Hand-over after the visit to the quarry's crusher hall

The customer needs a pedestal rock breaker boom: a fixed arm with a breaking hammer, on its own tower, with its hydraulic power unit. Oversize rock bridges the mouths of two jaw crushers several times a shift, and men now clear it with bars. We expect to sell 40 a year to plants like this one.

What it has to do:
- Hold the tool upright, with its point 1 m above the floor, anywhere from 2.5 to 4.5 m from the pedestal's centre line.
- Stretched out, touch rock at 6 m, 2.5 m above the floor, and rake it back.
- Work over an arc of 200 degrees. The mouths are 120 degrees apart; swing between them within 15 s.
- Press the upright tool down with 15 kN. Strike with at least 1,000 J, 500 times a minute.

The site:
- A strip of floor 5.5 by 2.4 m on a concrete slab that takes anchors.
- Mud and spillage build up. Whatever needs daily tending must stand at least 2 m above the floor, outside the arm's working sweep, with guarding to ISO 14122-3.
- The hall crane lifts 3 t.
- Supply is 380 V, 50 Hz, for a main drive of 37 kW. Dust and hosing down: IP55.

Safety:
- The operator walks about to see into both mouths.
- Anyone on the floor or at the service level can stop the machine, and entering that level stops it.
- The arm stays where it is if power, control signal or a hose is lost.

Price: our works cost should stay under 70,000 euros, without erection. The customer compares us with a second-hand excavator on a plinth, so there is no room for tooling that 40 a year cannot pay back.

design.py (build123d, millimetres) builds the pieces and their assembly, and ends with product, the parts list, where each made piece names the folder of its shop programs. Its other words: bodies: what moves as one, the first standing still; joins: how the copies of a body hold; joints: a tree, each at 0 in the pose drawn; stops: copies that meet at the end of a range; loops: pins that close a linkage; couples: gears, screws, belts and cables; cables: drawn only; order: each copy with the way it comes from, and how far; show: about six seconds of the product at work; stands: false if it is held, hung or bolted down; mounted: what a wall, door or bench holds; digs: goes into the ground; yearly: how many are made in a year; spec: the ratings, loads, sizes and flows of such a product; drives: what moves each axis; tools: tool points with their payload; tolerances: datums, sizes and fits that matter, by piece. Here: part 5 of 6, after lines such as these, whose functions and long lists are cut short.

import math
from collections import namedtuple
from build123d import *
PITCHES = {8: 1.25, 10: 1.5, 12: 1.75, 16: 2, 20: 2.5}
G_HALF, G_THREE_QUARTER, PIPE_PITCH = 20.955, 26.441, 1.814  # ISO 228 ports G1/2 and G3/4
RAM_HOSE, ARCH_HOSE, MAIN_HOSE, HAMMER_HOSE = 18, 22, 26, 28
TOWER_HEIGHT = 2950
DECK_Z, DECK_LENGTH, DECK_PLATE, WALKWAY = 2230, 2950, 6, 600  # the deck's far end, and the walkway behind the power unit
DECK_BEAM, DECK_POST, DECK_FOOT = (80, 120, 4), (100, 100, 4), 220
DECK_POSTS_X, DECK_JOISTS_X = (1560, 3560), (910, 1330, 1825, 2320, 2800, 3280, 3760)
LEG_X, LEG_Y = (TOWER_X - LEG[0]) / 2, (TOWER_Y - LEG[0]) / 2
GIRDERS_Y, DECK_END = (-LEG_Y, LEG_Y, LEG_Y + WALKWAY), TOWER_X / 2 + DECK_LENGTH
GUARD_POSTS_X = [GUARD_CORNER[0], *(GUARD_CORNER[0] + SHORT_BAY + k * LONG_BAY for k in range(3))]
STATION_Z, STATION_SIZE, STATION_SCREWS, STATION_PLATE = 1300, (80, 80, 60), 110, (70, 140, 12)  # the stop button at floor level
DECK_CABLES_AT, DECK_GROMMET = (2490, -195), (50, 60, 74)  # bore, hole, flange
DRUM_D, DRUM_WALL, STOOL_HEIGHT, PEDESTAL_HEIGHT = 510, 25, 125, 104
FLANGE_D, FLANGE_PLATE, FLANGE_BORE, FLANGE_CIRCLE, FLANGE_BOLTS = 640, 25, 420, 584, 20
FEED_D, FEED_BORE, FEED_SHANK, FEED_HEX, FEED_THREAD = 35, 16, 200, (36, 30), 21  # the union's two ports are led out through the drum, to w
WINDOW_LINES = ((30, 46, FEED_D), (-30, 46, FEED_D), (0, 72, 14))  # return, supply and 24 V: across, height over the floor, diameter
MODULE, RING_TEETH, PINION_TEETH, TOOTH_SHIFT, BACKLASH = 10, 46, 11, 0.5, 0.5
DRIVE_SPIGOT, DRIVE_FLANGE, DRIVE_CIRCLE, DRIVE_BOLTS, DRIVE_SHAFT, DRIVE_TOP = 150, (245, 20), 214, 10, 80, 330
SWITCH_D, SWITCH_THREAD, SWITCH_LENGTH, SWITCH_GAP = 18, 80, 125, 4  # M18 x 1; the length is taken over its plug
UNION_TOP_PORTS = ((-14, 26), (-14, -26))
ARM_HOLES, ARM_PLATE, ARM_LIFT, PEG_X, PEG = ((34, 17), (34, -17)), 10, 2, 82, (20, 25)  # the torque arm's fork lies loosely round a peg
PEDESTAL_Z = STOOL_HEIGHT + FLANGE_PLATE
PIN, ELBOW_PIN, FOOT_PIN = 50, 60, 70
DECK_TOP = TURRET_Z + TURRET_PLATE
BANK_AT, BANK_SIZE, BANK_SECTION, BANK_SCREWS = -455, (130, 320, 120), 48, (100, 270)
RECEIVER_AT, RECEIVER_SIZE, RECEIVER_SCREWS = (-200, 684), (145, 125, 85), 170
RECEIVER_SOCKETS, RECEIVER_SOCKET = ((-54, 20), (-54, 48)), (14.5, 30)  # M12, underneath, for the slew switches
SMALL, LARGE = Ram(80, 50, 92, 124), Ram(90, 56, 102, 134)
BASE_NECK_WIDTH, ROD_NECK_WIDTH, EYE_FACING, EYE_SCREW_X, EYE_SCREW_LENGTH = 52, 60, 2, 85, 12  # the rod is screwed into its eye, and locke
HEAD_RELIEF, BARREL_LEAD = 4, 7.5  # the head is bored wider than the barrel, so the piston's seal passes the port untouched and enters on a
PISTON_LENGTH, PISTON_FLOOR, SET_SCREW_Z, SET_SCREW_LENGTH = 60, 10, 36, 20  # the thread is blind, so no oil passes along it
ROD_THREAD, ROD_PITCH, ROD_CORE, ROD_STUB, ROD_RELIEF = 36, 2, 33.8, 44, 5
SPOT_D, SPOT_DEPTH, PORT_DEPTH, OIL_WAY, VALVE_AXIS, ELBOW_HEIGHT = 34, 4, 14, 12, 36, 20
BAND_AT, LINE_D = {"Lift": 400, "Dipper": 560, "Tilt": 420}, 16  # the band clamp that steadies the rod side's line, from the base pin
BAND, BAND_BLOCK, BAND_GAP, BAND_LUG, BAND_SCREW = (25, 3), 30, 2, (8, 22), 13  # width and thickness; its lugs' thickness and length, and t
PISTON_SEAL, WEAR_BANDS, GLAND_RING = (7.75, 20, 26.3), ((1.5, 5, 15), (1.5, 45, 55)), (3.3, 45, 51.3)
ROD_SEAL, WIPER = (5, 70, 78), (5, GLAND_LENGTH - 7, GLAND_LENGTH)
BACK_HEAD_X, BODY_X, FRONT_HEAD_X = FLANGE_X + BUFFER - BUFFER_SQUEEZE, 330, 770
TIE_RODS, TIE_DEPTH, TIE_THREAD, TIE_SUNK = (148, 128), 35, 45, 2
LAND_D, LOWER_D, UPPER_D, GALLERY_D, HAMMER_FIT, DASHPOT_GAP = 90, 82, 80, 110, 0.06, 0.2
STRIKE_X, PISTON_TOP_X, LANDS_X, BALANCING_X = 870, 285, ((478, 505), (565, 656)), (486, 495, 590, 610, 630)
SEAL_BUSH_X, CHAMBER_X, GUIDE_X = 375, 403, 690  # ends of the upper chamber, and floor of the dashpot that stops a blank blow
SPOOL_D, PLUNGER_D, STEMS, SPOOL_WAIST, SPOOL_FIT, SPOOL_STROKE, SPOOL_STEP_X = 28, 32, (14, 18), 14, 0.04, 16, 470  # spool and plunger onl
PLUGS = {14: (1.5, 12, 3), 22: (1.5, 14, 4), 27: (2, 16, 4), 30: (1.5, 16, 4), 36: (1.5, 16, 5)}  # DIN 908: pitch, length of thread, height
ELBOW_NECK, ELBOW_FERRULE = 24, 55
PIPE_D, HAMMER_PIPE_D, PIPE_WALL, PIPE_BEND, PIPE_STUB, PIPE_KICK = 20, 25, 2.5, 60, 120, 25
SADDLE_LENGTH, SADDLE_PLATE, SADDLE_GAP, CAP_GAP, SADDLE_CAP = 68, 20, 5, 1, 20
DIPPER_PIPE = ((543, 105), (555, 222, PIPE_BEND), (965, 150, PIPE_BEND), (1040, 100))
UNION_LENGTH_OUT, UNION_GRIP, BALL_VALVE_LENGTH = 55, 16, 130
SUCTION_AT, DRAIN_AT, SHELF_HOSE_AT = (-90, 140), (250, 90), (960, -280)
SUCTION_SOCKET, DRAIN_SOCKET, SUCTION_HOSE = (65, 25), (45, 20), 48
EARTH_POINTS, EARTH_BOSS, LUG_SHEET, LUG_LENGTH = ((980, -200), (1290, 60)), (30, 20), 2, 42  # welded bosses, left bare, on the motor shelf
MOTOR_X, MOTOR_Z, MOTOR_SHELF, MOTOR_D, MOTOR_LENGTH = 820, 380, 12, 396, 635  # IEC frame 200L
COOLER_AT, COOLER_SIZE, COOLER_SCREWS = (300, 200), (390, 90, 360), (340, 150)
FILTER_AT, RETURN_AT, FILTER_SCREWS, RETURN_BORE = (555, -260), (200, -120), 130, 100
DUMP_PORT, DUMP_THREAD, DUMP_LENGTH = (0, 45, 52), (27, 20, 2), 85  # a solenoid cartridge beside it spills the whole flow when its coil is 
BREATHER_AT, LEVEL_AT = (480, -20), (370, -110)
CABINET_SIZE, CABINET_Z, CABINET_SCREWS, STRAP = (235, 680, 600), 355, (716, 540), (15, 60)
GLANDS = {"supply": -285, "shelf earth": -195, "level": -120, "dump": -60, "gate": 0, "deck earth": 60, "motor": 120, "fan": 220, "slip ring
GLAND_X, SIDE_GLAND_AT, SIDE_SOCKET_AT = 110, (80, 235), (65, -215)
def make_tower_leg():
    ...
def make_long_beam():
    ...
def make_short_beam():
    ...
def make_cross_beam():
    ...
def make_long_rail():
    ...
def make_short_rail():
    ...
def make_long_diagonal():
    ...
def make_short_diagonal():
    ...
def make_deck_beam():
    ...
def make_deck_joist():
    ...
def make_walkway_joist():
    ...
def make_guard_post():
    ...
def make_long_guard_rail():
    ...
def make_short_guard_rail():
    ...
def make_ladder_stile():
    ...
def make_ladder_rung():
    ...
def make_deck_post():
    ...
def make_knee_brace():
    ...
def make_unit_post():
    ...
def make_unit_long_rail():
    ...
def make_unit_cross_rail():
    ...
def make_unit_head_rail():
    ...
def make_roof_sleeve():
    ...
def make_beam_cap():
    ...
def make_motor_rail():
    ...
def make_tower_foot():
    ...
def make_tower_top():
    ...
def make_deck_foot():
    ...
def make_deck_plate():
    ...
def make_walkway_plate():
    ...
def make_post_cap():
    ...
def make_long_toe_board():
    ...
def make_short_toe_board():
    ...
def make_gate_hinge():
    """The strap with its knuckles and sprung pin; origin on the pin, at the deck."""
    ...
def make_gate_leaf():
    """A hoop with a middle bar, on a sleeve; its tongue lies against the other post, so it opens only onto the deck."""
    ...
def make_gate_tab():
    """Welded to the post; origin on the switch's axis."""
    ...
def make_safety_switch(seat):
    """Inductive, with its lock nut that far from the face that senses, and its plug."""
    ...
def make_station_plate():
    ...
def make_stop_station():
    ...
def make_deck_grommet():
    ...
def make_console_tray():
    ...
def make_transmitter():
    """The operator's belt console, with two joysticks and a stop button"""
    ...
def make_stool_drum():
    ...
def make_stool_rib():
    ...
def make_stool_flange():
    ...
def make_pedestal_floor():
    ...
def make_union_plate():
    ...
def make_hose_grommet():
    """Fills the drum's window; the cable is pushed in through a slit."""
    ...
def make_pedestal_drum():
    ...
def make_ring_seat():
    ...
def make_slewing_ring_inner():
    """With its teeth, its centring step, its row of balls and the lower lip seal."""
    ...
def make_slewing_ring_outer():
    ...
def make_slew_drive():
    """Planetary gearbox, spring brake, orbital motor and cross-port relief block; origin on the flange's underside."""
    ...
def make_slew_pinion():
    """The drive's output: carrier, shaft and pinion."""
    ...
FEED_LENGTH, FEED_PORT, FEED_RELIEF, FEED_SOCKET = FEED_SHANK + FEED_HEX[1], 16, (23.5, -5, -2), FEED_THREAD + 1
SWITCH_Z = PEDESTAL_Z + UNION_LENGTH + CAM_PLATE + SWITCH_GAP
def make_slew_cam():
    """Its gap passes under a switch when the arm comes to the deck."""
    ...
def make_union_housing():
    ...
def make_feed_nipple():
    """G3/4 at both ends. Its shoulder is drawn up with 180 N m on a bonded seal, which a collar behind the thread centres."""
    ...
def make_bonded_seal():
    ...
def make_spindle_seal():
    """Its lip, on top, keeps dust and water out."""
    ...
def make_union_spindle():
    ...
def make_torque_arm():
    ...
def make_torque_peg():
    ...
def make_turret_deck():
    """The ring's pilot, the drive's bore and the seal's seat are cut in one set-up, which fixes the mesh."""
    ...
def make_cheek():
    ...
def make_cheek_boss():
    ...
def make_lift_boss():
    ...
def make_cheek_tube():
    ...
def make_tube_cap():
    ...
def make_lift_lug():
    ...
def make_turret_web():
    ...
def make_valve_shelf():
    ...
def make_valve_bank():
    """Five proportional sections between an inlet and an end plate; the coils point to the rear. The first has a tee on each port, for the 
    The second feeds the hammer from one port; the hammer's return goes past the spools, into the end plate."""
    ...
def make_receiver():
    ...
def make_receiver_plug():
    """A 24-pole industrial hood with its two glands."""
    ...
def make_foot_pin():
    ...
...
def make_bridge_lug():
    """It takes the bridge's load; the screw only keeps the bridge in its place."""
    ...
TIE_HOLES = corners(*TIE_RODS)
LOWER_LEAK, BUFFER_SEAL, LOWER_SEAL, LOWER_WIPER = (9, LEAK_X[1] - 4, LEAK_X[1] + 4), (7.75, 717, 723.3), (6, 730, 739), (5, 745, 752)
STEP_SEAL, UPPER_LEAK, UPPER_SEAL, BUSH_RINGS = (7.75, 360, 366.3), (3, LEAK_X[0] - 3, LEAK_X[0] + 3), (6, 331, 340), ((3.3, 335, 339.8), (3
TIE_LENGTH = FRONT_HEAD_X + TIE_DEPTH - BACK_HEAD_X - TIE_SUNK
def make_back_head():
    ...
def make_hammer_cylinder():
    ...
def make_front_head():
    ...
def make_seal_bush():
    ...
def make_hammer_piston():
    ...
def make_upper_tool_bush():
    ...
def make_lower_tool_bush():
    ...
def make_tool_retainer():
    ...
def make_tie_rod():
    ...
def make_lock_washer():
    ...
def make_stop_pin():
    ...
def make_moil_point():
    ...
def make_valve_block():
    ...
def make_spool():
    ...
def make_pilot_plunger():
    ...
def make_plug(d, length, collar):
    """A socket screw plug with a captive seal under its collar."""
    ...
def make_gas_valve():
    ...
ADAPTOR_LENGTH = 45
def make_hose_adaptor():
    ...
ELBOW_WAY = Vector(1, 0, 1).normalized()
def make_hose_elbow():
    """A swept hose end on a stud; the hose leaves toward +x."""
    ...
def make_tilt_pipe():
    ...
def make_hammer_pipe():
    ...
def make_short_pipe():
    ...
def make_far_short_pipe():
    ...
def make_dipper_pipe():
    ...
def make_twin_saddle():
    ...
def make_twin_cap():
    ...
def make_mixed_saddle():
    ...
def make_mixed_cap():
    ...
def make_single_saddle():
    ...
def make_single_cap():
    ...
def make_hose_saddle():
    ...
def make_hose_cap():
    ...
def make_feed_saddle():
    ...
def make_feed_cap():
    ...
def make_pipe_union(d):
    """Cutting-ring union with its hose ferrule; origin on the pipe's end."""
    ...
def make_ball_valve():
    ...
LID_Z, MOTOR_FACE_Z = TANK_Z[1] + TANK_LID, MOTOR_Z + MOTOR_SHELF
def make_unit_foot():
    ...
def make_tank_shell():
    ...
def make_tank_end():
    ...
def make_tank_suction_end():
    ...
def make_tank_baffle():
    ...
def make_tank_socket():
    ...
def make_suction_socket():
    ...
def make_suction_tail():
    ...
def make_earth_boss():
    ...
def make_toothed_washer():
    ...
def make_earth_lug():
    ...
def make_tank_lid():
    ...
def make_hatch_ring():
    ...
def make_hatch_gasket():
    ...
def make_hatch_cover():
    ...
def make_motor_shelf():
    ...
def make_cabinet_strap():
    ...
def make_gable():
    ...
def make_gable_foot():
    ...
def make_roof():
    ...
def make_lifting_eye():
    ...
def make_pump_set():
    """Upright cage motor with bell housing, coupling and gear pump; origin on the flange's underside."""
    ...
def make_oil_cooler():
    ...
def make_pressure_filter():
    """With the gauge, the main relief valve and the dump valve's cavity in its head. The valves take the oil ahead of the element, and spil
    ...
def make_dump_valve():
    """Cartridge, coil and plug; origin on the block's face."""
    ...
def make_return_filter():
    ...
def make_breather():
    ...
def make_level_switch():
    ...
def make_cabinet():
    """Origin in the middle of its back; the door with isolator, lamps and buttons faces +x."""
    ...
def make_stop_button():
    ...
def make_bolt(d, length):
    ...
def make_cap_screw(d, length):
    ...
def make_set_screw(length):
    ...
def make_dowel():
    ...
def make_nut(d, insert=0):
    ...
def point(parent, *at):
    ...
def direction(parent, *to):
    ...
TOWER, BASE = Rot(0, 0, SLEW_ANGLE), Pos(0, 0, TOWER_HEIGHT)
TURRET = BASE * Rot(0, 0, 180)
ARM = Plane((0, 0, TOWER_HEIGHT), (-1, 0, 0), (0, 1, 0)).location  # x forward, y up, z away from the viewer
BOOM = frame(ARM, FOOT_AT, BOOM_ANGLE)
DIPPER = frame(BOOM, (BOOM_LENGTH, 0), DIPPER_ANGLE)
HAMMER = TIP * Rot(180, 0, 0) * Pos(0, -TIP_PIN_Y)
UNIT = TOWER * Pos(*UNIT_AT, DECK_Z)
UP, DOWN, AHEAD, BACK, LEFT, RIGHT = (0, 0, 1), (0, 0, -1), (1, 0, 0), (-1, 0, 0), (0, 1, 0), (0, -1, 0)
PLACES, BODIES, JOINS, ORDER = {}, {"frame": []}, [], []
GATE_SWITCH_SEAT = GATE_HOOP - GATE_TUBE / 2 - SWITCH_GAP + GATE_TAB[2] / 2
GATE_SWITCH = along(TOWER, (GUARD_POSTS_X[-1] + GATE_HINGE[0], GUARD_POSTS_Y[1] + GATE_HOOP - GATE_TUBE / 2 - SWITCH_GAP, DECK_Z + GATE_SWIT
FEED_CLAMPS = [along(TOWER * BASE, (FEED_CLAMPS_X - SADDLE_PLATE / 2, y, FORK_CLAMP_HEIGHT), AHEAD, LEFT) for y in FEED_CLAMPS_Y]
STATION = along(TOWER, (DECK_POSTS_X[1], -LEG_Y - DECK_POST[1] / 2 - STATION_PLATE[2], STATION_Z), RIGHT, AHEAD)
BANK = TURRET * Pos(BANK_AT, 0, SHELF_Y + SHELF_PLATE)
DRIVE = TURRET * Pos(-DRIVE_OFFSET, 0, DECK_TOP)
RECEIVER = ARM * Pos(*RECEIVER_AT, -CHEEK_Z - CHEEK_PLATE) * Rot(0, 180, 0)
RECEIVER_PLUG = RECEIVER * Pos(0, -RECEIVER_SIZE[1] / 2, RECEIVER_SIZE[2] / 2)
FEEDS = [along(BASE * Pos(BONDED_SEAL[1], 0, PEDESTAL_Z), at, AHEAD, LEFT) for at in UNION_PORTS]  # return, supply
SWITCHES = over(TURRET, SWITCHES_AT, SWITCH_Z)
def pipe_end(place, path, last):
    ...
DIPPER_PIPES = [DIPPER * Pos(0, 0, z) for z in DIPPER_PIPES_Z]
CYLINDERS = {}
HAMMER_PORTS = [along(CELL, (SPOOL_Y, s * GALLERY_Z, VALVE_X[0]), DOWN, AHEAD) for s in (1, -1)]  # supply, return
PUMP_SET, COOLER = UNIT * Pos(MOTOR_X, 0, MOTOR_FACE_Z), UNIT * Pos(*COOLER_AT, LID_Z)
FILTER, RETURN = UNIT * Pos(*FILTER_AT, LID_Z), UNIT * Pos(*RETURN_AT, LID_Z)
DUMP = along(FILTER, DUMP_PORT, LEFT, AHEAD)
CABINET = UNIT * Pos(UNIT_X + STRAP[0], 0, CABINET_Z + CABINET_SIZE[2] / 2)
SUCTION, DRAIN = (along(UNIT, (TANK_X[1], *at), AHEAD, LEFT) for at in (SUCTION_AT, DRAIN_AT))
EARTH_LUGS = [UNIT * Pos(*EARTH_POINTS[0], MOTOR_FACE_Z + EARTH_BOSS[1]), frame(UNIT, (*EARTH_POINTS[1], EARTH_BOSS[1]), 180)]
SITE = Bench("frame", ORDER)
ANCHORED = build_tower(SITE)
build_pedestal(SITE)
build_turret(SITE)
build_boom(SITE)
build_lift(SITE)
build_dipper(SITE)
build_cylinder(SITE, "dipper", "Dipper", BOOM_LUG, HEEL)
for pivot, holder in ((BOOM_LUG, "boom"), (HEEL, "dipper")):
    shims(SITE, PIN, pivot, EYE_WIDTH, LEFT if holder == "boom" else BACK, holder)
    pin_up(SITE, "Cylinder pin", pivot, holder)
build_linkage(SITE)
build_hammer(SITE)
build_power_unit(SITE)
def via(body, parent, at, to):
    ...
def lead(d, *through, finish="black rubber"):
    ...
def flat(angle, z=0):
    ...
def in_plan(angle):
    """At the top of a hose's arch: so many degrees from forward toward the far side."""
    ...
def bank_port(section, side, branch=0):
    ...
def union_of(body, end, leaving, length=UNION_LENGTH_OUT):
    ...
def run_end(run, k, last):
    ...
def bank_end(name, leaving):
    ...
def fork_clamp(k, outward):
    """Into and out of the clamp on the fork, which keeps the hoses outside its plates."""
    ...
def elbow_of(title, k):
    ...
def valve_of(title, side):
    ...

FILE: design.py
def arm_hoses():
    hoses = []
    # Arches from the valve bank to the pipes on the boom. They have the slack to keep their least bend radius with the boom right down
    for run, k, d, start, at in (("tilt", 0, ARCH_HOSE, bank_port(3, -1), (-635, 1345, -70)), ("tilt", 1, ARCH_HOSE, bank_port(3, 1), (-605, 1295, 0)),
                                 ("dipper", 0, ARCH_HOSE, bank_port(2, 1), (-640, 1240, -25)), ("dipper", 1, ARCH_HOSE, bank_port(2, -1), (-635, 1325, 70)),
                                 ("hammer", 0, HAMMER_HOSE, bank_port(1, -1), (-670, 1230, -5)), ("hammer", 1, HAMMER_HOSE, bank_end("hammer return", True), (-635, 1280, 130))):
        hoses.append(lead(d, start, via("turret", ARM, at, LEFT), run_end(run, k, 0)))
    # Lift: from a tee on each port of the section, down outside the cheeks and along the deck to the holding valves. No bend is under R 110, with the boom right up too.
    for title, s, side, top, plan, drop, slope, (x, z) in (("near lift", -1, 1, (-435, 970, -65), -85, (-380, 725, -230), -75, (-120, -185)), ("near lift", -1, -1, (-445, 995, -70), -90, (-420, 720, -240), -75, (-115, -235)),
                                                          ("far lift", 1, 1, (-290, 980, 185), 40, (-180, 745, 295), -90, (-20, 185)), ("far lift", 1, -1, (-370, 995, 185), 35, (-240, 740, 270), -90, (-80, 235))):
        hoses.append(lead(RAM_HOSE, bank_port(0, side, side * s), via("turret", ARM, top, in_plan(plan)), via("turret", ARM, drop, flat(slope)), via("turret", ARM, (x, DECK_TOP + 12, z), AHEAD), valve_of(title, side * s)))
    for side, top, plan in ((1, (-340, 920, -40), 35), (-1, (-365, 940, -65), 15)):
        hoses.append(lead(RAM_HOSE, bank_port(4, side), via("turret", ARM, top, in_plan(plan)), via("turret", DRIVE, (-72, -22 * side, DRIVE_TOP), DOWN)))
    for k, s in enumerate((-1, 1)):
        hoses.append(lead(MAIN_HOSE, via("turret", TURRET, (*UNION_TOP_PORTS[k], DECK_TOP + ARM_LIFT + 50), UP), via("turret", ARM, (-100, 775, 90 * s), flat(115, 0.2 * s)), via("turret", ARM, (-295 + 5 * s, 935, 125 * s), flat(180, 0.1 * s)),
                          bank_end(("supply", "tank")[k], False)))
        hoses.append(lead(RAM_HOSE, run_end("dipper", k, 1), via("boom", BOOM, (1660 + 20 * k, 965 + 5 * k, 17 * s), flat(-5)), valve_of("dipper", -s)))
        # The tilt hoses pass over the elbow pin and loop in front of the dipper; the hammer's bow out round it, clear of the fork.
        hoses.append(lead(RAM_HOSE, run_end("tilt", k, 1), via("boom", BOOM, (3045, 250, 105 * s), flat(-20, 0.35 * s)), *fork_clamp(k, -1), via("dipper", DIPPER, (-75, 325, 130 * s), flat(75, -0.1 * s)),
                          via("dipper", DIPPER, (105, 590, 80 * s), flat(20, -0.2 * s)), valve_of("tilt", -s)))
        hoses.append(lead(HAMMER_HOSE, run_end("hammer", k, 1), via("boom", BOOM, (2975, 345, 125 * s), flat(-35, 0.25 * s)), *fork_clamp(k, 1), via("boom", BOOM, (3335, 20, 230 * s), flat(-95, 0.45 * s)),
                          via("dipper", DIPPER, (325, -110, 240 * s), flat(-35, -0.5 * s)), via("dipper", DIPPER, (435, -120, 175 * s), flat(25, -0.5 * s)), union_of("dipper", pipe_end(DIPPER_PIPES[k], DIPPER_PIPE, 0), False)))
        # The loop to the hammer is at its tightest with the hammer curled in, and opens as it tilts out. It bows sideways, so as to keep R 125
        loop = (((1235, -80, 205), -85, 0.95), ((1165, -350, 240), -85, -0.65), ((1230, -420, 120), 5, -1.2), ((1330, -315, 25), 70, -0.15))
        hoses.append(lead(HAMMER_HOSE, union_of("dipper", pipe_end(DIPPER_PIPES[k], DIPPER_PIPE, 1), True, BALL_VALVE_LENGTH), *(via("dipper", DIPPER, (x, y, z * s), flat(angle, out * s)) for (x, y, z), angle, out in loop),
                          via("hammer", HAMMER, (190, 285, -40 * s), flat(-100, -0.1 * s)), via("hammer", HAMMER_PORTS[k], Vector(0, 0, ELBOW_NECK) + ELBOW_WAY * ELBOW_FERRULE, -ELBOW_WAY)))
    for title, c in CYLINDERS.items():
        hoses.append(lead(LINE_D, via(f"{title} barrel", c["ports"][0], (97, 0, VALVE_AXIS), AHEAD), elbow_of(title, 1), finish="black paint"))
    return hoses


def supply_lines():
    floor, gland = BASE * Pos(0, 0, PEDESTAL_Z + FLANGE_PLATE), lambda name: via("frame", CABINET, (GLAND_X, GLANDS[name], -CABINET_SIZE[2] / 2 - 25), DOWN)
    inside, site = lambda at, to: via("frame", UNIT, at, to), lambda at, to: via("frame", TOWER, at, to)
    (x, y), post, below, outside = DECK_CABLES_AT, DECK_POSTS_X[1], DECK_Z - 220, -LEG_Y - DECK_BEAM[0] / 2 - 7
    (across, height, ring_cable), turret = WINDOW_LINES[2], lambda at, to: via("turret", ARM, at, to)

    def from_union(line):
        """Out of the drum, and through its clamp on the tower's edge."""
        return [via("frame", FEEDS[line], (0, 0, FEED_LENGTH + ADAPTOR_LENGTH), UP), *(via("frame", FEED_CLAMPS[line], (0, 0, z), UP) for z in (0, SADDLE_PLATE))]

    return [
        lead(MAIN_HOSE, *from_union(1), inside((0, FILTER_AT[1], LID_Z + 45), AHEAD), via("frame", FILTER, (-90, 0, 45), AHEAD)),
        lead(MAIN_HOSE, *from_union(0), via("frame", COOLER, (-COOLER_SIZE[0] / 2 - 50, 0, COOLER_SIZE[2] - 50), AHEAD)),
        lead(MAIN_HOSE, via("frame", COOLER, (-COOLER_SIZE[0] / 2 - 50, 0, 60), BACK), inside((-90, 40, LID_Z + 50), RIGHT), via("frame", RETURN, (-98, 0, 42), AHEAD)),
        lead(SUCTION_HOSE, via("frame", SUCTION, (0, 0, SUCTION_SOCKET[1] + ADAPTOR_LENGTH), UP), inside((MOTOR_X - ADAPTOR_LENGTH, *SUCTION_AT), AHEAD)),
        lead(28, gland("supply"), site((x, y, DECK_Z + 20), DOWN), site((x, y, DECK_Z - 60), DOWN), site((x + 250, -350, below), (1, -0.3, 0)), site((post - 250, -LEG_Y, below), AHEAD),
             site((post - 70, -LEG_Y, below - 200), DOWN), site((post - 70, -LEG_Y, 60), DOWN)),
        lead(10, via("frame", CABINET, (SIDE_GLAND_AT[0], -CABINET_SIZE[1] / 2 - 25, SIDE_GLAND_AT[1]), RIGHT), site((GUARD_POSTS_X[2] - 140, -430, DECK_Z + 640), (0.6, -0.6, -0.6)),
             site((GUARD_POSTS_X[2] - 25, outside, DECK_Z + 430), DOWN), site((GUARD_POSTS_X[2] - 25, outside, DECK_Z), DOWN), site((GUARD_POSTS_X[2] + 80, outside, DECK_Z - 80), AHEAD), site((post - 60, outside - 10, DECK_Z - 80), AHEAD),
             site((post + 40, outside - 10, below), DOWN), site((post + 100, -LEG_Y - 90, STATION_Z + 80), DOWN), via("frame", STATION, (STATION_SIZE[0] / 2 + 20, 0, STATION_SIZE[2] / 2), BACK), finish="white plastic"),
        lead(9, gland("shelf earth"), inside((1150, -240, 270), BACK), inside((1075, -240, 330), UP), via("frame", EARTH_LUGS[0], (LUG_LENGTH, 0, 4.6), BACK), finish="#7fae2a plastic"),
        lead(9, gland("deck earth"), inside((1175, 60, 90), DOWN), via("frame", EARTH_LUGS[1], (LUG_LENGTH, 0, 4.6), BACK), finish="#7fae2a plastic"),
        lead(MAIN_HOSE, via("frame", PUMP_SET, (105, 0, SUCTION_AT[1] - MOTOR_FACE_Z), AHEAD), inside((1070, -100, 155), flat(-70, 0.2)), inside((1040, -250, 220), flat(-135, 0.75)),
             inside((*SHELF_HOSE_AT, MOTOR_Z), UP), via("frame", FILTER, (90, 0, 45), BACK)),
        lead(26, gland("motor"), inside((1130, 180, 235), (-1, 0.8, 0)), inside((1052, 238, 340), UP), inside((1052, 238, 500), UP), via("frame", PUMP_SET, (105, MOTOR_D / 2 + 40, 220), BACK)),
        lead(ring_cable, *(via("frame", floor, (at, across, height), AHEAD) for at in (90, DRUM_D / 2 + 30)), site((GUARD_POSTS_X[0], 160, TOWER_HEIGHT + 45), (1, 0.4, -0.3)), inside((-60, 400, 480), (0.5, 0.1, -1)),
             inside((300, 430, 60), AHEAD), inside((1040, 430, 100), AHEAD), gland("slip ring")[:2] + [list(UP)]),
        lead(10, gland("fan"), inside((1130, 270, 250), BACK), inside((1055, 290, 340), UP), inside((1055, 290, 600), UP), inside((900, 290, 740), BACK), inside((560, 130, 748), (-1, -0.6, 0)), via("frame", COOLER, (48, -125, COOLER_SIZE[2] / 2 + 10), BACK)),
        lead(8, gland("level"), inside((1130, -160, 260), BACK), inside((1055, -160, 340), UP), inside((1055, -160, 600), UP), inside((880, -225, 720), BACK), inside((560, -170, 720), (-1, 0.3, 0)), inside((*LEVEL_AT, LID_Z + 50), DOWN)),
        lead(8, gland("dump"), inside((1130, -125, 260), BACK), inside((1055, -140, 340), UP), inside((1055, -140, 600), UP), inside((880, -215, 695), BACK), inside((640, -130, 690), (-1, 1, 0)), inside((590, -80, 650), (-1, 0.2, -1)),
             via("frame", DUMP, (0, 0, DUMP_LENGTH), DOWN)),
        # The gate switch's cable goes over the deck's end and under it, out of the way of feet.
        lead(6, via("frame", GATE_SWITCH, (0, 0, SWITCH_LENGTH), UP), site((DECK_END - 20, 390, DECK_Z + 520), DOWN), site((DECK_END + 10, 390, DECK_Z - 110), DOWN), site((DECK_END - 40, 390, DECK_Z - 150), BACK),
             site((x + 200, y + 200, DECK_Z - 150), (-1, -0.5, 0)), site((x, y + 19, DECK_Z - 60), UP), site((x, y + 19, DECK_Z + 20), UP), gland("gate")[:2] + [list(UP)]),
        lead(ring_cable, via("turret", TURRET, (10, 0, DECK_TOP + ARM_LIFT + 30), UP), turret((10, 555, -60), DOWN), turret((0, 555, -165), DOWN), turret((-45, 555, -210), BACK), turret((-92, 510, -210), RIGHT),
             turret((-138, 464, -210), BACK), via("turret", RECEIVER_PLUG, (-16, -112, 0), LEFT)),
        *[lead(5, via("turret", switch, (0, 0, SWITCH_LENGTH), UP), turret((exit_x, exit_y, -115), DOWN), turret((exit_x, exit_y, -155), DOWN), turret((exit_x - 25, exit_y, -180), BACK), turret((-105, exit_y + 10, -185), BACK),
               via("turret", RECEIVER, (socket_x, -RECEIVER_SIZE[1] / 2 - RECEIVER_SOCKET[1], socket_z), LEFT))
          for switch, (exit_x, exit_y), (socket_x, socket_z) in zip(SWITCHES, ((30, 525), (-30, 535)), RECEIVER_SOCKETS[::-1])],
        lead(12, via("turret", RECEIVER_PLUG, (16, -112, 0), RIGHT), turret((-285, 448, -230), BACK), turret((-470, 620, -250), LEFT), via("turret", BANK, (0, BANK_SIZE[1] / 2 + 22, 50), RIGHT)),
    ]


def placed(name, piece):
    return [place * piece for place in PLACES[name]]


if __name__ == "__main__":
    assembly = Compound(children=[
        *placed("Tower foot", make_tower_foot()),  # Tower foot
        *placed("Tower leg", make_tower_leg()),  # Tower leg
        *placed("Long beam", make_long_beam()),  # Long beam
        *placed("Short beam", make_short_beam()),  # Short beam
        *placed("Cross beam", make_cross_beam()),  # Cross beam
        *placed("Long rail", make_long_rail()),  # Long rail
        *placed("Short rail", make_short_rail()),  # Short rail
        *placed("Long diagonal", make_long_diagonal()),  # Long diagonal
        *placed("Short diagonal", make_short_diagonal()),  # Short diagonal
        *placed("Tower top", make_tower_top()),  # Tower top
        *placed("Deck beam", make_deck_beam()),  # Deck beam
        *placed("Deck joist", make_deck_joist()),  # Deck joist
        *placed("Walkway joist", make_walkway_joist()),  # Walkway joist
        *placed("Deck post", make_deck_post()),  # Deck post
        *placed("Deck foot", make_deck_foot()),  # Deck foot
        *placed("Knee brace", make_knee_brace()),  # Knee brace
        *placed("Deck plate", make_deck_plate()),  # Deck plate
        *placed("Walkway plate", make_walkway_plate()),  # Walkway plate
        *placed("Guard post", make_guard_post()),  # Guard post
        *placed("Post cap", make_post_cap()),  # Post cap
        *placed("Long guard rail", make_long_guard_rail()),  # Long guard rail
        *placed("Short guard rail", make_short_guard_rail()),  # Short guard rail
        *placed("Long toe board", make_long_toe_board()),  # Long toe board
        *placed("Short toe board", make_short_toe_board()),  # Short toe board
        *placed("Ladder stile", make_ladder_stile()),  # Ladder stile
        *placed("Ladder rung", make_ladder_rung()),  # Ladder rung
        *placed("Station plate", make_station_plate()),  # Station plate
        *placed("Gate tab", make_gate_tab()),  # Gate tab
        *placed("Feed saddle", make_feed_saddle()),  # Feed saddle
        *placed("Feed cap", make_feed_cap()),  # Feed cap
        *placed("Console tray", make_console_tray()),  # Console tray
        *placed("Ladder foot", make_unit_foot()),  # Ladder foot
        *placed("Beam cap", make_beam_cap()),  # Beam cap
        *placed("Stool drum", make_stool_drum()),  # Stool drum
        *placed("Stool rib", make_stool_rib()),  # Stool rib
        *placed("Stool flange", make_stool_flange()),  # Stool flange
        *placed("Pedestal floor", make_pedestal_floor()),  # Pedestal floor
        *placed("Pedestal drum", make_pedestal_drum()),  # Pedestal drum
        *placed("Ring seat", make_ring_seat()),  # Ring seat
        *placed("Turret deck", make_turret_deck()),  # Turret deck
        *placed("Cheek", make_cheek()),  # Cheek
        *placed("Turret web", make_turret_web()),  # Turret web
        *placed("Cheek tube", make_cheek_tube()),  # Cheek tube
        *placed("Tube cap", make_tube_cap()),  # Tube cap
        *placed("Union plate", make_union_plate()),  # Union plate
        *placed("Slew cam", make_slew_cam()),  # Slew cam
        *placed("Feed nipple", make_feed_nipple()),  # Feed nipple
        *placed("Torque peg", make_torque_peg()),  # Torque peg
        *placed("Cheek boss", make_cheek_boss()),  # Cheek boss
        *placed("Lift boss", make_lift_boss()),  # Lift boss
        *placed("Collar 70", make_collar_70()),  # Collar 70
        *placed("Lift lug", make_lift_lug()),  # Lift lug
        *placed("Valve shelf", make_valve_shelf()),  # Valve shelf
        *placed("Torque arm", make_torque_arm()),  # Torque arm
        *placed("Bracket plate", make_bracket_plate()),  # Bracket plate
        *placed("Bracket ear", make_bracket_ear()),  # Bracket ear
        *placed("Hose guard", make_hose_guard()),  # Hose guard
        *placed("Bracket collar", make_collar_50()),  # Bracket collar
        *placed("Retainer plate", make_retainer_plate()),  # Retainer plate
        *placed("Lift barrel", make_lift_barrel()),  # Lift barrel
        *placed("Dipper barrel", make_dipper_barrel()),  # Dipper barrel
        *placed("Tilt barrel", make_tilt_barrel()),  # Tilt barrel
        *placed("Cylinder cap", make_cylinder_cap()),  # Cylinder cap
        *placed("Cylinder head", make_cylinder_head()),  # Cylinder head
        *placed("Dipper cylinder cap", make_dipper_cylinder_cap()),  # Dipper cylinder cap
        *placed("Dipper cylinder head", make_dipper_cylinder_head()),  # Dipper cylinder head
        *placed("Base eye", make_base_eye()),  # Base eye
        *placed("Rod eye", make_rod_eye()),  # Rod eye
        *placed("Tilt rod eye", make_tilt_rod_eye()),  # Tilt rod eye
        *placed("Lift rod", make_lift_rod()),  # Lift rod
        *placed("Dipper rod", make_dipper_rod()),  # Dipper rod
        *placed("Tilt rod", make_tilt_rod()),  # Tilt rod
        *placed("Gland", make_gland()),  # Gland
        *placed("Dipper gland", make_dipper_gland()),  # Dipper gland
        *placed("Piston", make_piston()),  # Piston
        *placed("Dipper piston", make_dipper_piston()),  # Dipper piston
        *placed("Boom side", make_boom_side()),  # Boom side
        *placed("Boom back", make_boom_back()),  # Boom back
        *placed("Boom belly", make_boom_belly()),  # Boom belly
        *placed("Back backing bar", make_back_backing_bar()),  # Back backing bar
        *placed("Belly backing bar", make_belly_backing_bar()),  # Belly backing bar
        *placed("Foot bulkhead", make_foot_bulkhead()),  # Foot bulkhead
        *placed("Knee bulkhead", make_knee_bulkhead()),  # Knee bulkhead
        *placed("Neck bulkhead", make_neck_bulkhead()),  # Neck bulkhead
        *placed("Boom end plate", make_boom_end_plate()),  # Boom end plate
        *placed("Knee tube", make_knee_tube()),  # Knee tube
        *placed("Foot boss", make_foot_boss()),  # Foot boss
        *placed("Knee boss", make_knee_boss()),  # Knee boss
        *placed("Upper doubler", make_upper_doubler()),  # Upper doubler
        *placed("Lower doubler", make_lower_doubler()),  # Lower doubler
        *placed("Foot doubler", make_foot_doubler()),  # Foot doubler
        *placed("Fork plate", make_fork_plate()),  # Fork plate
        *placed("Boom lug", make_boom_lug()),  # Boom lug
        *placed("Collar 50", make_collar_50()),  # Collar 50
        *placed("Collar 60", make_collar_60()),  # Collar 60
        *placed("Twin saddle", make_twin_saddle()),  # Twin saddle
        *placed("Twin cap", make_twin_cap()),  # Twin cap
        *placed("Mixed saddle", make_mixed_saddle()),  # Mixed saddle
        *placed("Mixed cap", make_mixed_cap()),  # Mixed cap
        *placed("Hose saddle", make_hose_saddle()),  # Hose saddle
        *placed("Hose cap", make_hose_cap()),  # Hose cap
        *placed("Dipper side", make_dipper_side()),  # Dipper side
        *placed("Dipper back", make_dipper_back()),  # Dipper back
        *placed("Dipper belly", make_dipper_belly()),  # Dipper belly
        *placed("Upper dipper bulkhead", make_upper_dipper_bulkhead()),  # Upper dipper bulkhead
        *placed("Lower dipper bulkhead", make_lower_dipper_bulkhead()),  # Lower dipper bulkhead
        *placed("Elbow boss", make_elbow_boss()),  # Elbow boss
        *placed("Link boss", make_link_boss()),  # Link boss
        *placed("Heel plate", make_heel_plate()),  # Heel plate
        *placed("Tilt lug", make_tilt_lug()),  # Tilt lug
        *placed("Wear bar", make_wear_bar()),  # Wear bar
        *placed("Single saddle", make_single_saddle()),  # Single saddle
        *placed("Single cap", make_single_cap()),  # Single cap
        *placed("Side link", make_side_link()),  # Side link
        *placed("H-link bar", make_h_link_bar()),  # H-link bar
        *placed("H-link web", make_h_link_web()),  # H-link web
        *placed("H-link boss", make_h_link_boss()),  # H-link boss
        *placed("Housing flange", make_housing_flange()),  # Housing flange
        *placed("Housing back", make_housing_back()),  # Housing back
        *placed("Housing side", make_housing_side()),  # Housing side
        *placed("Housing front", make_housing_front()),  # Housing front
        *placed("Nose plate", make_nose_plate()),  # Nose plate
        *placed("Gusset", make_gusset()),  # Gusset
        *placed("Nose band", make_nose_band()),  # Nose band
        *placed("Pad frame", make_pad_frame()),  # Pad frame
        *placed("Bridge lug", make_bridge_lug()),  # Bridge lug
        *placed("Pad bridge", make_pad_bridge()),  # Pad bridge
        *placed("Tilt pipe", make_tilt_pipe()),  # Tilt pipe
        *placed("Hammer pipe", make_hammer_pipe()),  # Hammer pipe
        *placed("Short pipe", make_short_pipe()),  # Short pipe
        *placed("Far short pipe", make_far_short_pipe()),  # Far short pipe
        *placed("Dipper pipe", make_dipper_pipe()),  # Dipper pipe
        *placed("Foot pin", make_foot_pin()),  # Foot pin
        *placed("Elbow pin", make_elbow_pin()),  # Elbow pin
        *placed("Knee pin", make_knee_pin()),  # Knee pin
        *placed("Link pin", make_link_pin()),  # Link pin
        *placed("Knuckle pin", make_knuckle_pin()),  # Knuckle pin
        *placed("Cylinder pin", make_cylinder_pin()),  # Cylinder pin
        *placed("Bush 50", make_bush_50()),  # Bush 50
        *placed("Knuckle bush", make_knuckle_bush()),  # Knuckle bush
        *placed("Bush 60", make_bush_60()),  # Bush 60
        *placed("Bush 70", make_bush_70()),  # Bush 70
        *placed("Shim 50", make_shim_50()),  # Shim 50
        *placed("Shim 60", make_shim_60()),  # Shim 60
        *placed("Shim 70", make_shim_70()),  # Shim 70
        *placed("Back head", make_back_head()),  # Back head
        *placed("Hammer cylinder", make_hammer_cylinder()),  # Hammer cylinder
        *placed("Front head", make_front_head()),  # Front head
        *placed("Valve block", make_valve_block()),  # Valve block
        *placed("Tie rod", make_tie_rod()),  # Tie rod
        *placed("Seal bush", make_seal_bush()),  # Seal bush
        *placed("Tool retainer", make_tool_retainer()),  # Tool retainer
        *placed("Hammer piston", make_hammer_piston()),  # Hammer piston
        *placed("Spool", make_spool()),  # Spool
        *placed("Pilot plunger", make_pilot_plunger()),  # Pilot plunger
        *placed("Upper tool bush", make_upper_tool_bush()),  # Upper tool bush
        *placed("Lower tool bush", make_lower_tool_bush()),  # Lower tool bush
        *placed("Top buffer", make_top_buffer()),  # Top buffer
        *placed("Bottom buffer", make_bottom_buffer()),  # Bottom buffer
        *placed("Wear pad", make_wear_pad()),  # Wear pad
        *placed("Hatch gasket", make_hatch_gasket()),  # Hatch gasket
        *placed("Hose grommet", make_hose_grommet()),  # Hose grommet
        *placed("Unit post", make_unit_post()),  # Unit post
        *placed("Unit long rail", make_unit_long_rail()),  # Unit long rail
        *placed("Unit cross rail", make_unit_cross_rail()),  # Unit cross rail
        *placed("Unit head rail", make_unit_head_rail()),  # Unit head rail
        *placed("Motor rail", make_motor_rail()),  # Motor rail
        *placed("Unit foot", make_unit_foot()),  # Unit foot
        *placed("Tank shell", make_tank_shell()),  # Tank shell
        *placed("Tank end", make_tank_end()),  # Tank end
        *placed("Tank suction end", make_tank_suction_end()),  # Tank suction end
        *placed("Tank baffle", make_tank_baffle()),  # Tank baffle
        *placed("Tank socket", make_tank_socket()),  # Tank socket
        *placed("Shelf earth boss", make_earth_boss()),  # Shelf earth boss
        *placed("Deck earth boss", make_earth_boss()),  # Deck earth boss
        *placed("Suction socket", make_suction_socket()),  # Suction socket
        *placed("Roof sleeve", make_roof_sleeve()),  # Roof sleeve
        *placed("Tank lid", make_tank_lid()),  # Tank lid
        *placed("Hatch ring", make_hatch_ring()),  # Hatch ring
        *placed("Motor shelf", make_motor_shelf()),  # Motor shelf
        *placed("Cabinet strap", make_cabinet_strap()),  # Cabinet strap
        *placed("Gable", make_gable()),  # Gable
        *placed("Gable foot", make_gable_foot()),  # Gable foot
        *placed("Roof", make_roof()),  # Roof
        *placed("Lifting eye", make_lifting_eye()),  # Lifting eye
        *placed("Hatch cover", make_hatch_cover()),  # Hatch cover
        *placed("Slewing ring inner", make_slewing_ring_inner()),  # Slewing ring inner
        *placed("Slewing ring outer", make_slewing_ring_outer()),  # Slewing ring outer
        *placed("Slew drive", make_slew_drive()),  # Slew drive
        *placed("Slew pinion", make_slew_pinion()),  # Slew pinion
        *placed("Union housing", make_union_housing()),  # Union housing
        *placed("Union spindle", make_union_spindle()),  # Union spindle
        *placed("Spindle seal", make_spindle_seal()),  # Spindle seal
        *placed("Bonded seal", make_bonded_seal()),  # Bonded seal
        *placed("Slew switch", make_safety_switch(DECK_TOP - SWITCH_Z)),  # Slew switch
        *placed("Gate switch", make_safety_switch(GATE_SWITCH_SEAT)),  # Gate switch
        *placed("Valve bank", make_valve_bank()),  # Valve bank
        *placed("Receiver", make_receiver()),  # Receiver
        *placed("Receiver plug", make_receiver_plug()),  # Receiver plug
        *placed("Transmitter", make_transmitter()),  # Transmitter
        *placed("Holding valve", make_holding_valve()),  # Holding valve
        *placed("Port elbow", make_port_elbow()),  # Port elbow
        *placed("Band clamp", make_band_clamp(SMALL)),  # Band clamp
        *placed("Dipper band clamp", make_band_clamp(LARGE)),  # Dipper band clamp
        *placed("Band strap", make_band_strap(SMALL)),  # Band strap
        *placed("Dipper band strap", make_band_strap(LARGE)),  # Dipper band strap
        *placed("Hose adaptor", make_hose_adaptor()),  # Hose adaptor
        *placed("Hose elbow", make_hose_elbow()),  # Hose elbow
        *placed("Pipe union 20", make_pipe_union(PIPE_D)),  # Pipe union 20
        *placed("Pipe union 25", make_pipe_union(HAMMER_PIPE_D)),  # Pipe union 25
        *placed("Ball valve", make_ball_valve()),  # Ball valve
        *placed("Grease nipple", make_grease_nipple()),  # Grease nipple
        *placed("Dust seal 50", make_dust_seal(PIN)),  # Dust seal 50
        *placed("Dust seal 60", make_dust_seal(ELBOW_PIN)),  # Dust seal 60
        *placed("Dust seal 70", make_dust_seal(FOOT_PIN)),  # Dust seal 70
        *placed("Piston seal", make_piston_seal(SMALL)),  # Piston seal
        *placed("Dipper piston seal", make_piston_seal(LARGE)),  # Dipper piston seal
        *placed("Wear band", make_wear_band(SMALL)),  # Wear band
        *placed("Dipper wear band", make_wear_band(LARGE)),  # Dipper wear band
        *placed("Rod seal", make_rod_seal(SMALL.rod, ROD_SEAL)),  # Rod seal
        *placed("Dipper rod seal", make_rod_seal(LARGE.rod, ROD_SEAL)),  # Dipper rod seal
        *placed("Wiper", make_rod_seal(SMALL.rod, WIPER)),  # Wiper
        *placed("Dipper wiper", make_rod_seal(LARGE.rod, WIPER)),  # Dipper wiper
        *placed("Lower piston seal", make_rod_seal(LOWER_D, LOWER_SEAL)),  # Lower piston seal
        *placed("Buffer seal", make_rod_seal(LOWER_D, BUFFER_SEAL)),  # Buffer seal
        *placed("Piston wiper", make_rod_seal(LOWER_D, LOWER_WIPER)),  # Piston wiper
        *placed("Upper piston seal", make_rod_seal(UPPER_D, UPPER_SEAL)),  # Upper piston seal
        *placed("Step seal", make_rod_seal(UPPER_D, STEP_SEAL)),  # Step seal

        *placed("Gland O-ring", make_o_ring(77, 4)),  # Gland O-ring
        *placed("Dipper gland O-ring", make_o_ring(87, 4)),  # Dipper gland O-ring
        *placed("Upper bush O-ring", make_o_ring(109, 4)),  # Upper bush O-ring
        *placed("Lower bush O-ring", make_o_ring(103, 4)),  # Lower bush O-ring
        *placed("Gas O-ring", make_o_ring(148, 4)),  # Gas O-ring
        *placed("Port O-ring", make_o_ring(20, 2.5)),  # Port O-ring
        *placed("Main port O-ring", make_o_ring(26, 2.5)),  # Main port O-ring
        *placed("Gland back-up ring", make_backup_ring(SMALL.bore + HEAD_RELIEF, GLAND_RING)),  # Gland back-up ring
        *placed("Dipper gland back-up ring", make_backup_ring(LARGE.bore + HEAD_RELIEF, GLAND_RING)),  # Dipper gland back-up ring
        *placed("Bush back-up ring", make_backup_ring(GALLERY_D, BUSH_RINGS[1])),  # Bush back-up ring
        *placed("Set screw", make_set_screw(SET_SCREW_LENGTH)),  # Set screw
        *placed("Eye set screw", make_set_screw(EYE_SCREW_LENGTH)),  # Eye set screw
        *placed("Suction tail", make_suction_tail()),  # Suction tail
        *placed("Earth lug", make_earth_lug()),  # Earth lug
        *placed("Toothed washer", make_toothed_washer()),  # Toothed washer
        *placed("Deck grommet", make_deck_grommet()),  # Deck grommet
        *placed("Drain plug", make_plug(G_THREE_QUARTER, 16, 4)),  # Drain plug
        *placed("Moil point", make_moil_point()),  # Moil point
        *placed("Stop pin", make_stop_pin()),  # Stop pin
        *placed("Lock washer", make_lock_washer()),  # Lock washer
        *placed("Gas valve", make_gas_valve()),  # Gas valve
        *placed("Plug M14", make_plug(14, *PLUGS[14][1:])),  # Plug M14
        *placed("Plug M22", make_plug(22, *PLUGS[22][1:])),  # Plug M22
        *placed("Plug M27", make_plug(27, *PLUGS[27][1:])),  # Plug M27
        *placed("Plug M30", make_plug(30, *PLUGS[30][1:])),  # Plug M30
        *placed("Plug M36", make_plug(36, *PLUGS[36][1:])),  # Plug M36
        *placed("Pump set", make_pump_set()),  # Pump set
        *placed("Oil cooler", make_oil_cooler()),  # Oil cooler
        *placed("Pressure filter", make_pressure_filter()),  # Pressure filter
        *placed("Dump valve", make_dump_valve()),  # Dump valve
        *placed("Return filter", make_return_filter()),  # Return filter
        *placed("Breather", make_breather()),  # Breather
        *placed("Level switch", make_level_switch()),  # Level switch
        *placed("Cabinet", make_cabinet()),  # Cabinet
        *placed("Stop button", make_stop_button()),  # Stop button
        *placed("Stop station", make_stop_station()),  # Stop station
        *placed("Station button", make_stop_button()),  # Station button
        *placed("Gate hinge", make_gate_hinge()),  # Gate hinge
        *placed("Gate leaf", make_gate_leaf()),  # Gate leaf
        *placed("Base bolt", make_bolt(20, 50)),  # Base bolt
        *placed("Ring bolt", make_bolt(16, 100)),  # Ring bolt
        *placed("Bracket bolt", make_bolt(20, 70)),  # Bracket bolt
        *placed("Motor bolt", make_bolt(16, 35)),  # Motor bolt
        *placed("Cross bolt 100", make_bolt(12, 100)),  # Cross bolt 100
        *placed("Cross bolt 120", make_bolt(12, 120)),  # Cross bolt 120
        *placed("Saddle bolt", make_bolt(8, 40)),  # Saddle bolt
        *placed("Roof bolt", make_bolt(12, 65)),  # Roof bolt
        *placed("Bolt M8x12", make_bolt(8, 12)),  # Bolt M8x12
        *placed("Bolt M8x20", make_bolt(8, 20)),  # Bolt M8x20
        *placed("Bolt M10x16", make_bolt(10, 16)),  # Bolt M10x16
        *placed("Bolt M10x20", make_bolt(10, 20)),  # Bolt M10x20
        *placed("Bolt M10x25", make_bolt(10, 25)),  # Bolt M10x25
        *placed("Bolt M12x20", make_bolt(12, 20)),  # Bolt M12x20
        *placed("Bolt M12x35", make_bolt(12, 35)),  # Bolt M12x35
        *placed("Ring screw", make_cap_screw(16, 90)),  # Ring screw
        *placed("Drive screw", make_cap_screw(12, 35)),  # Drive screw
        *placed("Gland screw", make_cap_screw(10, 40)),  # Gland screw
        *placed("Valve screw", make_cap_screw(10, 65)),  # Valve screw
        *placed("Bridge screw", make_cap_screw(10, 30)),  # Bridge screw
        *placed("Dowel", make_dowel()),  # Dowel
        *placed("Nut M20", make_nut(20)),  # Nut M20
        *placed("Bracket nut", make_nut(20)),  # Bracket nut
        *placed("Lock nut", make_nut(12, 3.6)),  # Lock nut
    ])

# ================================================================ product
S355, S235, ALLOY, CASE_STEEL = "structural steel S355", "mild steel S235", "alloy steel 42CrMo4", "case-hardening steel 16MnCr5"
RED, BLACK, GREY, DARK_GREY = "#dc3441 paint", "#1c1e21 paint", "#6c7682 paint", "#4a4a48 paint"
RING = "four-point ball slewing bearing 700 x 90, sealed, with centring diameters; internal gear module 10, 46 teeth, induction hardened"
SLEW_DRIVE = "hydraulic slew drive: orbital motor, spring brake, planetary gearbox 24.3 : 1, 5500 N m, case-hardened pinion module 10, 11 teeth"
UNION = "rotary union, two passages G3/4, 250 bar, with eight slip rings 24 V 10 A"
RADIO = "radio remote receiver 24 V with ten valve drivers on a supply of their own, two limit inputs and two stop contacts"
SWITCH_NAME = "fail-safe inductive proximity switch M18x1, 24 V, 8 mm, two safety outputs, with lock nut and M12 plug"
STARTER = "starter cabinet 380 V 37 kW IP55: isolator, 100 A fuses, phase monitor, main contactor, star-delta starter, overload relay, fused 24 V supply, safety relay, stop button"
STATION_NAME, GATE_NAME = "emergency stop station IP65, two contacts 24 V, with a key switch for the reset", "self-closing safety gate 620 wide, top at 1100, with middle bar, spring hinge and stops, to weld on"
# The spool stops hold each axis to its rated speed. L/min, rod out and in: lift 52 and 32, dipper 51 and 32, tilt 33 and 20; slew 20, hammer 90
BANK_NAME = "open-centre proportional valve bank, five pressure-compensated sections with spool stops, 100 L/min, 250 bar, coils 24 V 1 A, port relief valves 250 bar, 180 bar for the hammer"
BAND_NAME = "two-piece band clamp {} with pipe clip 16"


def made(folder, material, finish, **words):
    return {"folder": folder, "material": material, "finish": finish, **words}


def unit(name, finish, kg, material="steel C45", **words):
    return {"bought": name, "finish": finish, "material": material, "grams": 1000 * kg, **words}


def seal(name, grams, material="TPU", **words):
    return {"bought": name, "finish": "black rubber", "material": material, "grams": grams, **words}


def thread(outside, d, at, to, length, pitch=None):
    return {"male": outside, "d": d, "pitch": pitch or PITCHES[d], "from": list(at), "to": list(Vector(at) + Vector(to) * length)}


def male(d, length, pitch):
    return thread(True, d, (0, 0, 0), DOWN, length, pitch)


def female(*words):
    return thread(False, *words)


def band_threads(ram):
    return [female(8, (-BAND_GAP / 2, y, 0), BACK, BAND_LUG[0]) for y in band_screws(ram)]


def rod_threads(name):
    return [thread(True, ROD_THREAD, (0, 0, z), to, ROD_STUB - ROD_RELIEF, ROD_PITCH) for z, to in ((0, UP), (rod_length(name), DOWN))]


def hinge(name, on, moves, at, **words):
    return {"name": name, "type": "hinge", "on": on, "moves": moves, "at": point(at, 0, 0, 0), "axis": direction(at, *UP), **words}


def slide(name, on, moves, at, to, span, **words):
    return {"name": name, "type": "slide", "on": on, "moves": moves, "at": point(at, 0, 0, 0), "axis": direction(at, *to), "range": list(span), **words}


def drive(joint, cylinder, rated, peak, speed):
    """Torques are those of a push on the longest lever, at 180 and 200 bar."""
    c = CYLINDERS[cylinder]
    return {"joint": joint, "by": [c["barrel"], c["piston"]], "rated": rated, "peak": peak, "speed": speed, "brake": True}


CYLINDER_ENDS = {"near lift": ("turret", "boom"), "far lift": ("turret", "boom"), "dipper": ("boom", "dipper"), "tilt": ("dipper", "side links")}
SLEW_RATIO, PISTON_STROKE = RING_TEETH / PINION_TEETH, LANDS_X[0][0] - SEAL_BUSH_X
BLOW = [{"move": {"blow": -90}, "seconds": 0.15}, {"move": {"main valve": -SPOOL_STROKE, "pilot": -SPOOL_STROKE}, "seconds": 0.05}, {"move": {"blow": 0}, "seconds": 0.05}, {"move": {"tool": 35, "main valve": 0, "pilot": 0}, "seconds": 0.05}, {"move": {"tool": 0}, "seconds": 0.1}]

product = {
    "name": "Pedestal rock breaker boom",
    "yearly": 40,
    "pieces": {
        "Tower foot": made("tower_foot", S355, GREY),
        "Tower leg": made("tower_leg", S355, GREY),
        "Long beam": made("long_beam", S355, GREY),
        "Short beam": made("short_beam", S355, GREY),
        "Cross beam": made("cross_beam", S355, GREY),
        "Long rail": made("long_rail", S355, GREY),
        "Short rail": made("short_rail", S355, GREY),
        "Long diagonal": made("long_diagonal", S355, GREY),
        "Short diagonal": made("short_diagonal", S355, GREY),
        "Tower top": made("tower_top", S355, GREY),
        "Deck beam": made("deck_beam", S355, GREY),
        "Deck joist": made("deck_joist", S355, GREY),
        "Walkway joist": made("walkway_joist", S355, GREY),
        "Deck post": made("deck_post", S355, GREY),
        "Deck foot": made("deck_foot", S355, GREY),
        "Knee brace": made("knee_brace", S355, GREY),
        "Deck plate": made("deck_plate", S355, GREY),
        "Walkway plate": made("walkway_plate", S355, GREY),
        "Guard post": made("guard_post", S355, GREY),
        "Post cap": made("post_cap", S355, GREY),
        "Long guard rail": made("long_guard_rail", S355, GREY),
        "Short guard rail": made("short_guard_rail", S355, GREY),
        "Long toe board": made("long_toe_board", S355, GREY),
        "Short toe board": made("short_toe_board", S355, GREY),
        "Ladder stile": made("ladder_stile", S355, GREY),
        "Ladder rung": made("ladder_rung", S355, GREY),
        "Station plate": made("station_plate", S355, GREY),
        "Gate tab": made("gate_tab", S355, GREY),
        "Feed saddle": made("feed_saddle", S355, GREY),
        "Feed cap": made("feed_cap", S355, GREY),
        "Console tray": made("console_tray", S235, GREY),
        "Ladder foot": made("unit_foot", S235, GREY),
        "Beam cap": made("beam_cap", S355, GREY),
        "Stool drum": made("stool_drum", S355, DARK_GREY),
        "Stool rib": made("stool_rib", S355, DARK_GREY),
        "Stool flange": made("stool_flange", S355, DARK_GREY),
        "Pedestal floor": made("pedestal_floor", S355, BLACK),
        "Pedestal drum": made("pedestal_drum", S355, BLACK),
        "Ring seat": made("ring_seat", S355, BLACK),
        "Turret deck": made("turret_deck", S355, BLACK),
        "Cheek": made("cheek", S355, BLACK),
        "Turret web": made("turret_web", S355, BLACK),
        "Cheek tube": made("cheek_tube", S355, BLACK),
        "Tube cap": made("tube_cap", S355, BLACK),
        "Union plate": made("union_plate", S355, BLACK),
        "Slew cam": made("slew_cam", S355, BLACK),
        "Feed nipple": made("feed_nipple", "steel C45", "zinc steel", threads=[thread(True, G_THREE_QUARTER, (0, 0, -FEED_THREAD), UP, FEED_THREAD + FEED_RELIEF[1], PIPE_PITCH), female(G_THREE_QUARTER, (0, 0, FEED_LENGTH), DOWN, FEED_PORT, PIPE_PITCH)]),
        "Torque peg": made("torque_peg", S355, BLACK),
        "Cheek boss": made("cheek_boss", S355, BLACK),
        "Lift boss": made("lift_boss", S355, BLACK),
        "Collar 70": made("collar_70", S355, BLACK),
        "Lift lug": made("lift_lug", S355, BLACK),
        "Valve shelf": made("valve_shelf", S355, BLACK),
        "Torque arm": made("torque_arm", S355, BLACK),
        "Bracket plate": made("bracket_plate", S355, BLACK),
        "Bracket ear": made("bracket_ear", S355, BLACK),
        "Hose guard": made("hose_guard", S355, BLACK),
        "Bracket collar": made("collar_50", S355, BLACK),
        "Retainer plate": made("retainer_plate", S355, BLACK),
        "Lift barrel": made("lift_barrel", S355, BLACK),
        "Dipper barrel": made("dipper_barrel", S355, BLACK),
        "Tilt barrel": made("tilt_barrel", S355, BLACK),
        "Cylinder cap": made("cylinder_cap", S355, BLACK),
        "Cylinder head": made("cylinder_head", S355, BLACK),
        "Dipper cylinder cap": made("dipper_cylinder_cap", S355, BLACK),
        "Dipper cylinder head": made("dipper_cylinder_head", S355, BLACK),
        "Base eye": made("base_eye", S355, BLACK),
        "Rod eye": made("rod_eye", S355, BLACK, threads=[female(*EYE_THREAD)]),
        "Tilt rod eye": made("tilt_rod_eye", S355, BLACK, threads=[female(*EYE_THREAD)]),
        "Lift rod": made("lift_rod", ALLOY, "chrome", threads=rod_threads("Lift")),
        "Dipper rod": made("dipper_rod", ALLOY, "chrome", threads=rod_threads("Dipper")),
        "Tilt rod": made("tilt_rod", ALLOY, "chrome", threads=rod_threads("Tilt")),
        "Gland": made("gland", "ductile iron", BLACK),
        "Dipper gland": made("dipper_gland", "ductile iron", BLACK),
        "Piston": made("piston", "steel C45", "steel", threads=[female(ROD_THREAD, (0, 0, PISTON_LENGTH), DOWN, ROD_STUB, ROD_PITCH)]),
        "Dipper piston": made("dipper_piston", "steel C45", "steel", threads=[female(ROD_THREAD, (0, 0, PISTON_LENGTH), DOWN, ROD_STUB, ROD_PITCH)]),
        "Boom side": made("boom_side", S355, RED),
        "Boom back": made("boom_back", S355, RED),
        "Boom belly": made("boom_belly", S355, RED),
        "Back backing bar": made("back_backing_bar", S355, RED),
        "Belly backing bar": made("belly_backing_bar", S355, RED),
        "Foot bulkhead": made("foot_bulkhead", S355, RED),
        "Knee bulkhead": made("knee_bulkhead", S355, RED),
        "Neck bulkhead": made("neck_bulkhead", S355, RED),
        "Boom end plate": made("boom_end_plate", S355, RED),
        "Knee tube": made("knee_tube", S355, RED),
        "Foot boss": made("foot_boss", S355, RED),
        "Knee boss": made("knee_boss", S355, RED),
        "Upper doubler": made("upper_doubler", S355, RED),
        "Lower doubler": made("lower_doubler", S355, RED),
        "Foot doubler": made("foot_doubler", S355, RED),
        "Fork plate": made("fork_plate", S355, RED),
        "Boom lug": made("boom_lug", S355, RED),
        "Collar 50": made("collar_50", S355, RED),
        "Collar 60": made("collar_60", S355, RED),
        "Twin saddle": made("twin_saddle", S355, RED),
        "Twin cap": made("twin_cap", S355, RED),
        "Mixed saddle": made("mixed_saddle", S355, RED),
        "Mixed cap": made("mixed_cap", S355, RED),
        "Hose saddle": made("hose_saddle", S355, RED),
        "Hose cap": made("hose_cap", S355, RED),
        "Dipper side": made("dipper_side", S355, RED),
        "Dipper back": made("dipper_back", S355, RED),
        "Dipper belly": made("dipper_belly", S355, RED),
        "Upper dipper bulkhead": made("upper_dipper_bulkhead", S355, RED),
        "Lower dipper bulkhead": made("lower_dipper_bulkhead", S355, RED),
        "Elbow boss": made("elbow_boss", S355, RED),
        "Link boss": made("link_boss", S355, RED),
        "Heel plate": made("heel_plate", S355, RED),
        "Tilt lug": made("tilt_lug", S355, RED),
        "Wear bar": made("wear_bar", S355, RED),
        "Single saddle": made("single_saddle", S355, RED),
        "Single cap": made("single_cap", S355, RED),
        "Side link": made("side_link", S355, RED),
        "H-link bar": made("h_link_bar", S355, RED),
        "H-link web": made("h_link_web", S355, RED),
        "H-link boss": made("h_link_boss", S355, RED),
        "Housing flange": made("housing_flange", S355, RED),
        "Housing back": made("housing_back", S355, RED),
        "Housing side": made("housing_side", S355, RED),
        "Housing front": made("housing_front", S355, RED),
        "Nose plate": made("nose_plate", S355, RED),
        "Gusset": made("gusset", S355, RED),
        "Nose band": made("nose_band", S355, RED),
        "Pad frame": made("pad_frame", S355, RED),
        "Bridge lug": made("bridge_lug", S355, RED),
        "Pad bridge": made("pad_bridge", S355, RED),
        "Tilt pipe": made("tilt_pipe", S235, BLACK),
        "Hammer pipe": made("hammer_pipe", S235, BLACK),
        "Short pipe": made("short_pipe", S235, BLACK),
        "Far short pipe": made("far_short_pipe", S235, BLACK),
        "Dipper pipe": made("dipper_pipe", S235, "zinc steel"),
        "Foot pin": made("foot_pin", ALLOY, "steel"),
        "Elbow pin": made("elbow_pin", ALLOY, "steel"),
        "Knee pin": made("knee_pin", ALLOY, "steel"),
        "Link pin": made("link_pin", ALLOY, "steel"),
        "Knuckle pin": made("knuckle_pin", ALLOY, "steel"),
        "Cylinder pin": made("cylinder_pin", ALLOY, "steel"),
        "Bush 50": made("bush_50", CASE_STEEL, "steel"),
        "Knuckle bush": made("knuckle_bush", CASE_STEEL, "steel"),
        "Bush 60": made("bush_60", CASE_STEEL, "steel"),
        "Bush 70": made("bush_70", CASE_STEEL, "steel"),
        "Shim 50": made("shim_50", "spring steel", "steel"),
        "Shim 60": made("shim_60", "spring steel", "steel"),
        "Shim 70": made("shim_70", "spring steel", "steel"),
        "Back head": made("back_head", ALLOY, "blackened steel"),
        "Hammer cylinder": made("hammer_cylinder", ALLOY, "blackened steel"),
        "Front head": made("front_head", ALLOY, "blackened steel", threads=[female(20, (*p, FRONT_HEAD_X), UP, TIE_DEPTH + 4) for p in TIE_HOLES]),
        "Valve block": made("valve_block", ALLOY, "blackened steel"),
        "Tie rod": made("tie_rod", ALLOY, "blackened steel", threads=[thread(True, 20, (0, 0, z), to, TIE_THREAD) for z, to in ((0, UP), (TIE_LENGTH, DOWN))]),
        "Seal bush": made("seal_bush", CASE_STEEL, "steel"),
        "Tool retainer": made("tool_retainer", ALLOY, "steel"),
        "Hammer piston": made("hammer_piston", CASE_STEEL, "steel"),
        "Spool": made("spool", CASE_STEEL, "steel"),
        "Pilot plunger": made("pilot_plunger", CASE_STEEL, "steel"),
        "Upper tool bush": made("upper_tool_bush", CASE_STEEL, "steel"),
        "Lower tool bush": made("lower_tool_bush", CASE_STEEL, "steel"),
        "Top buffer": made("top_buffer", "rubber NBR", "black rubber"),
        "Bottom buffer": made("bottom_buffer", "rubber NBR", "black rubber"),
        "Wear pad": made("wear_pad", "acetal (POM)", "#e8e4d8 plastic"),
        "Hatch gasket": made("hatch_gasket", "rubber NBR", "black rubber"),
        "Hose grommet": made("hose_grommet", "rubber NBR", "black rubber"),
        "Unit post": made("unit_post", S235, RED),
        "Unit long rail": made("unit_long_rail", S235, RED),
        "Unit cross rail": made("unit_cross_rail", S235, RED),
        "Unit head rail": made("unit_head_rail", S235, RED),
        "Motor rail": made("motor_rail", S235, RED),
        "Unit foot": made("unit_foot", S235, RED),
        "Tank shell": made("tank_shell", S235, RED),
        "Tank end": made("tank_end", S235, RED),
        "Tank suction end": made("tank_suction_end", S235, RED),
        "Tank baffle": made("tank_baffle", S235, RED),
        "Tank socket": made("tank_socket", S235, RED),
        "Shelf earth boss": made("earth_boss", S235, RED),
        "Deck earth boss": made("earth_boss", S235, GREY),
        "Suction socket": made("suction_socket", S235, RED),
        "Roof sleeve": made("roof_sleeve", S235, RED),
        "Tank lid": made("tank_lid", S235, RED),
        "Hatch ring": made("hatch_ring", S235, RED),
        "Motor shelf": made("motor_shelf", S235, RED),
        "Cabinet strap": made("cabinet_strap", S235, RED),
        "Gable": made("gable", S235, RED),
        "Gable foot": made("gable_foot", S235, RED),
        "Roof": made("roof", S235, RED),
        "Lifting eye": made("lifting_eye", S235, RED),
        "Hatch cover": made("hatch_cover", S235, "zinc steel"),
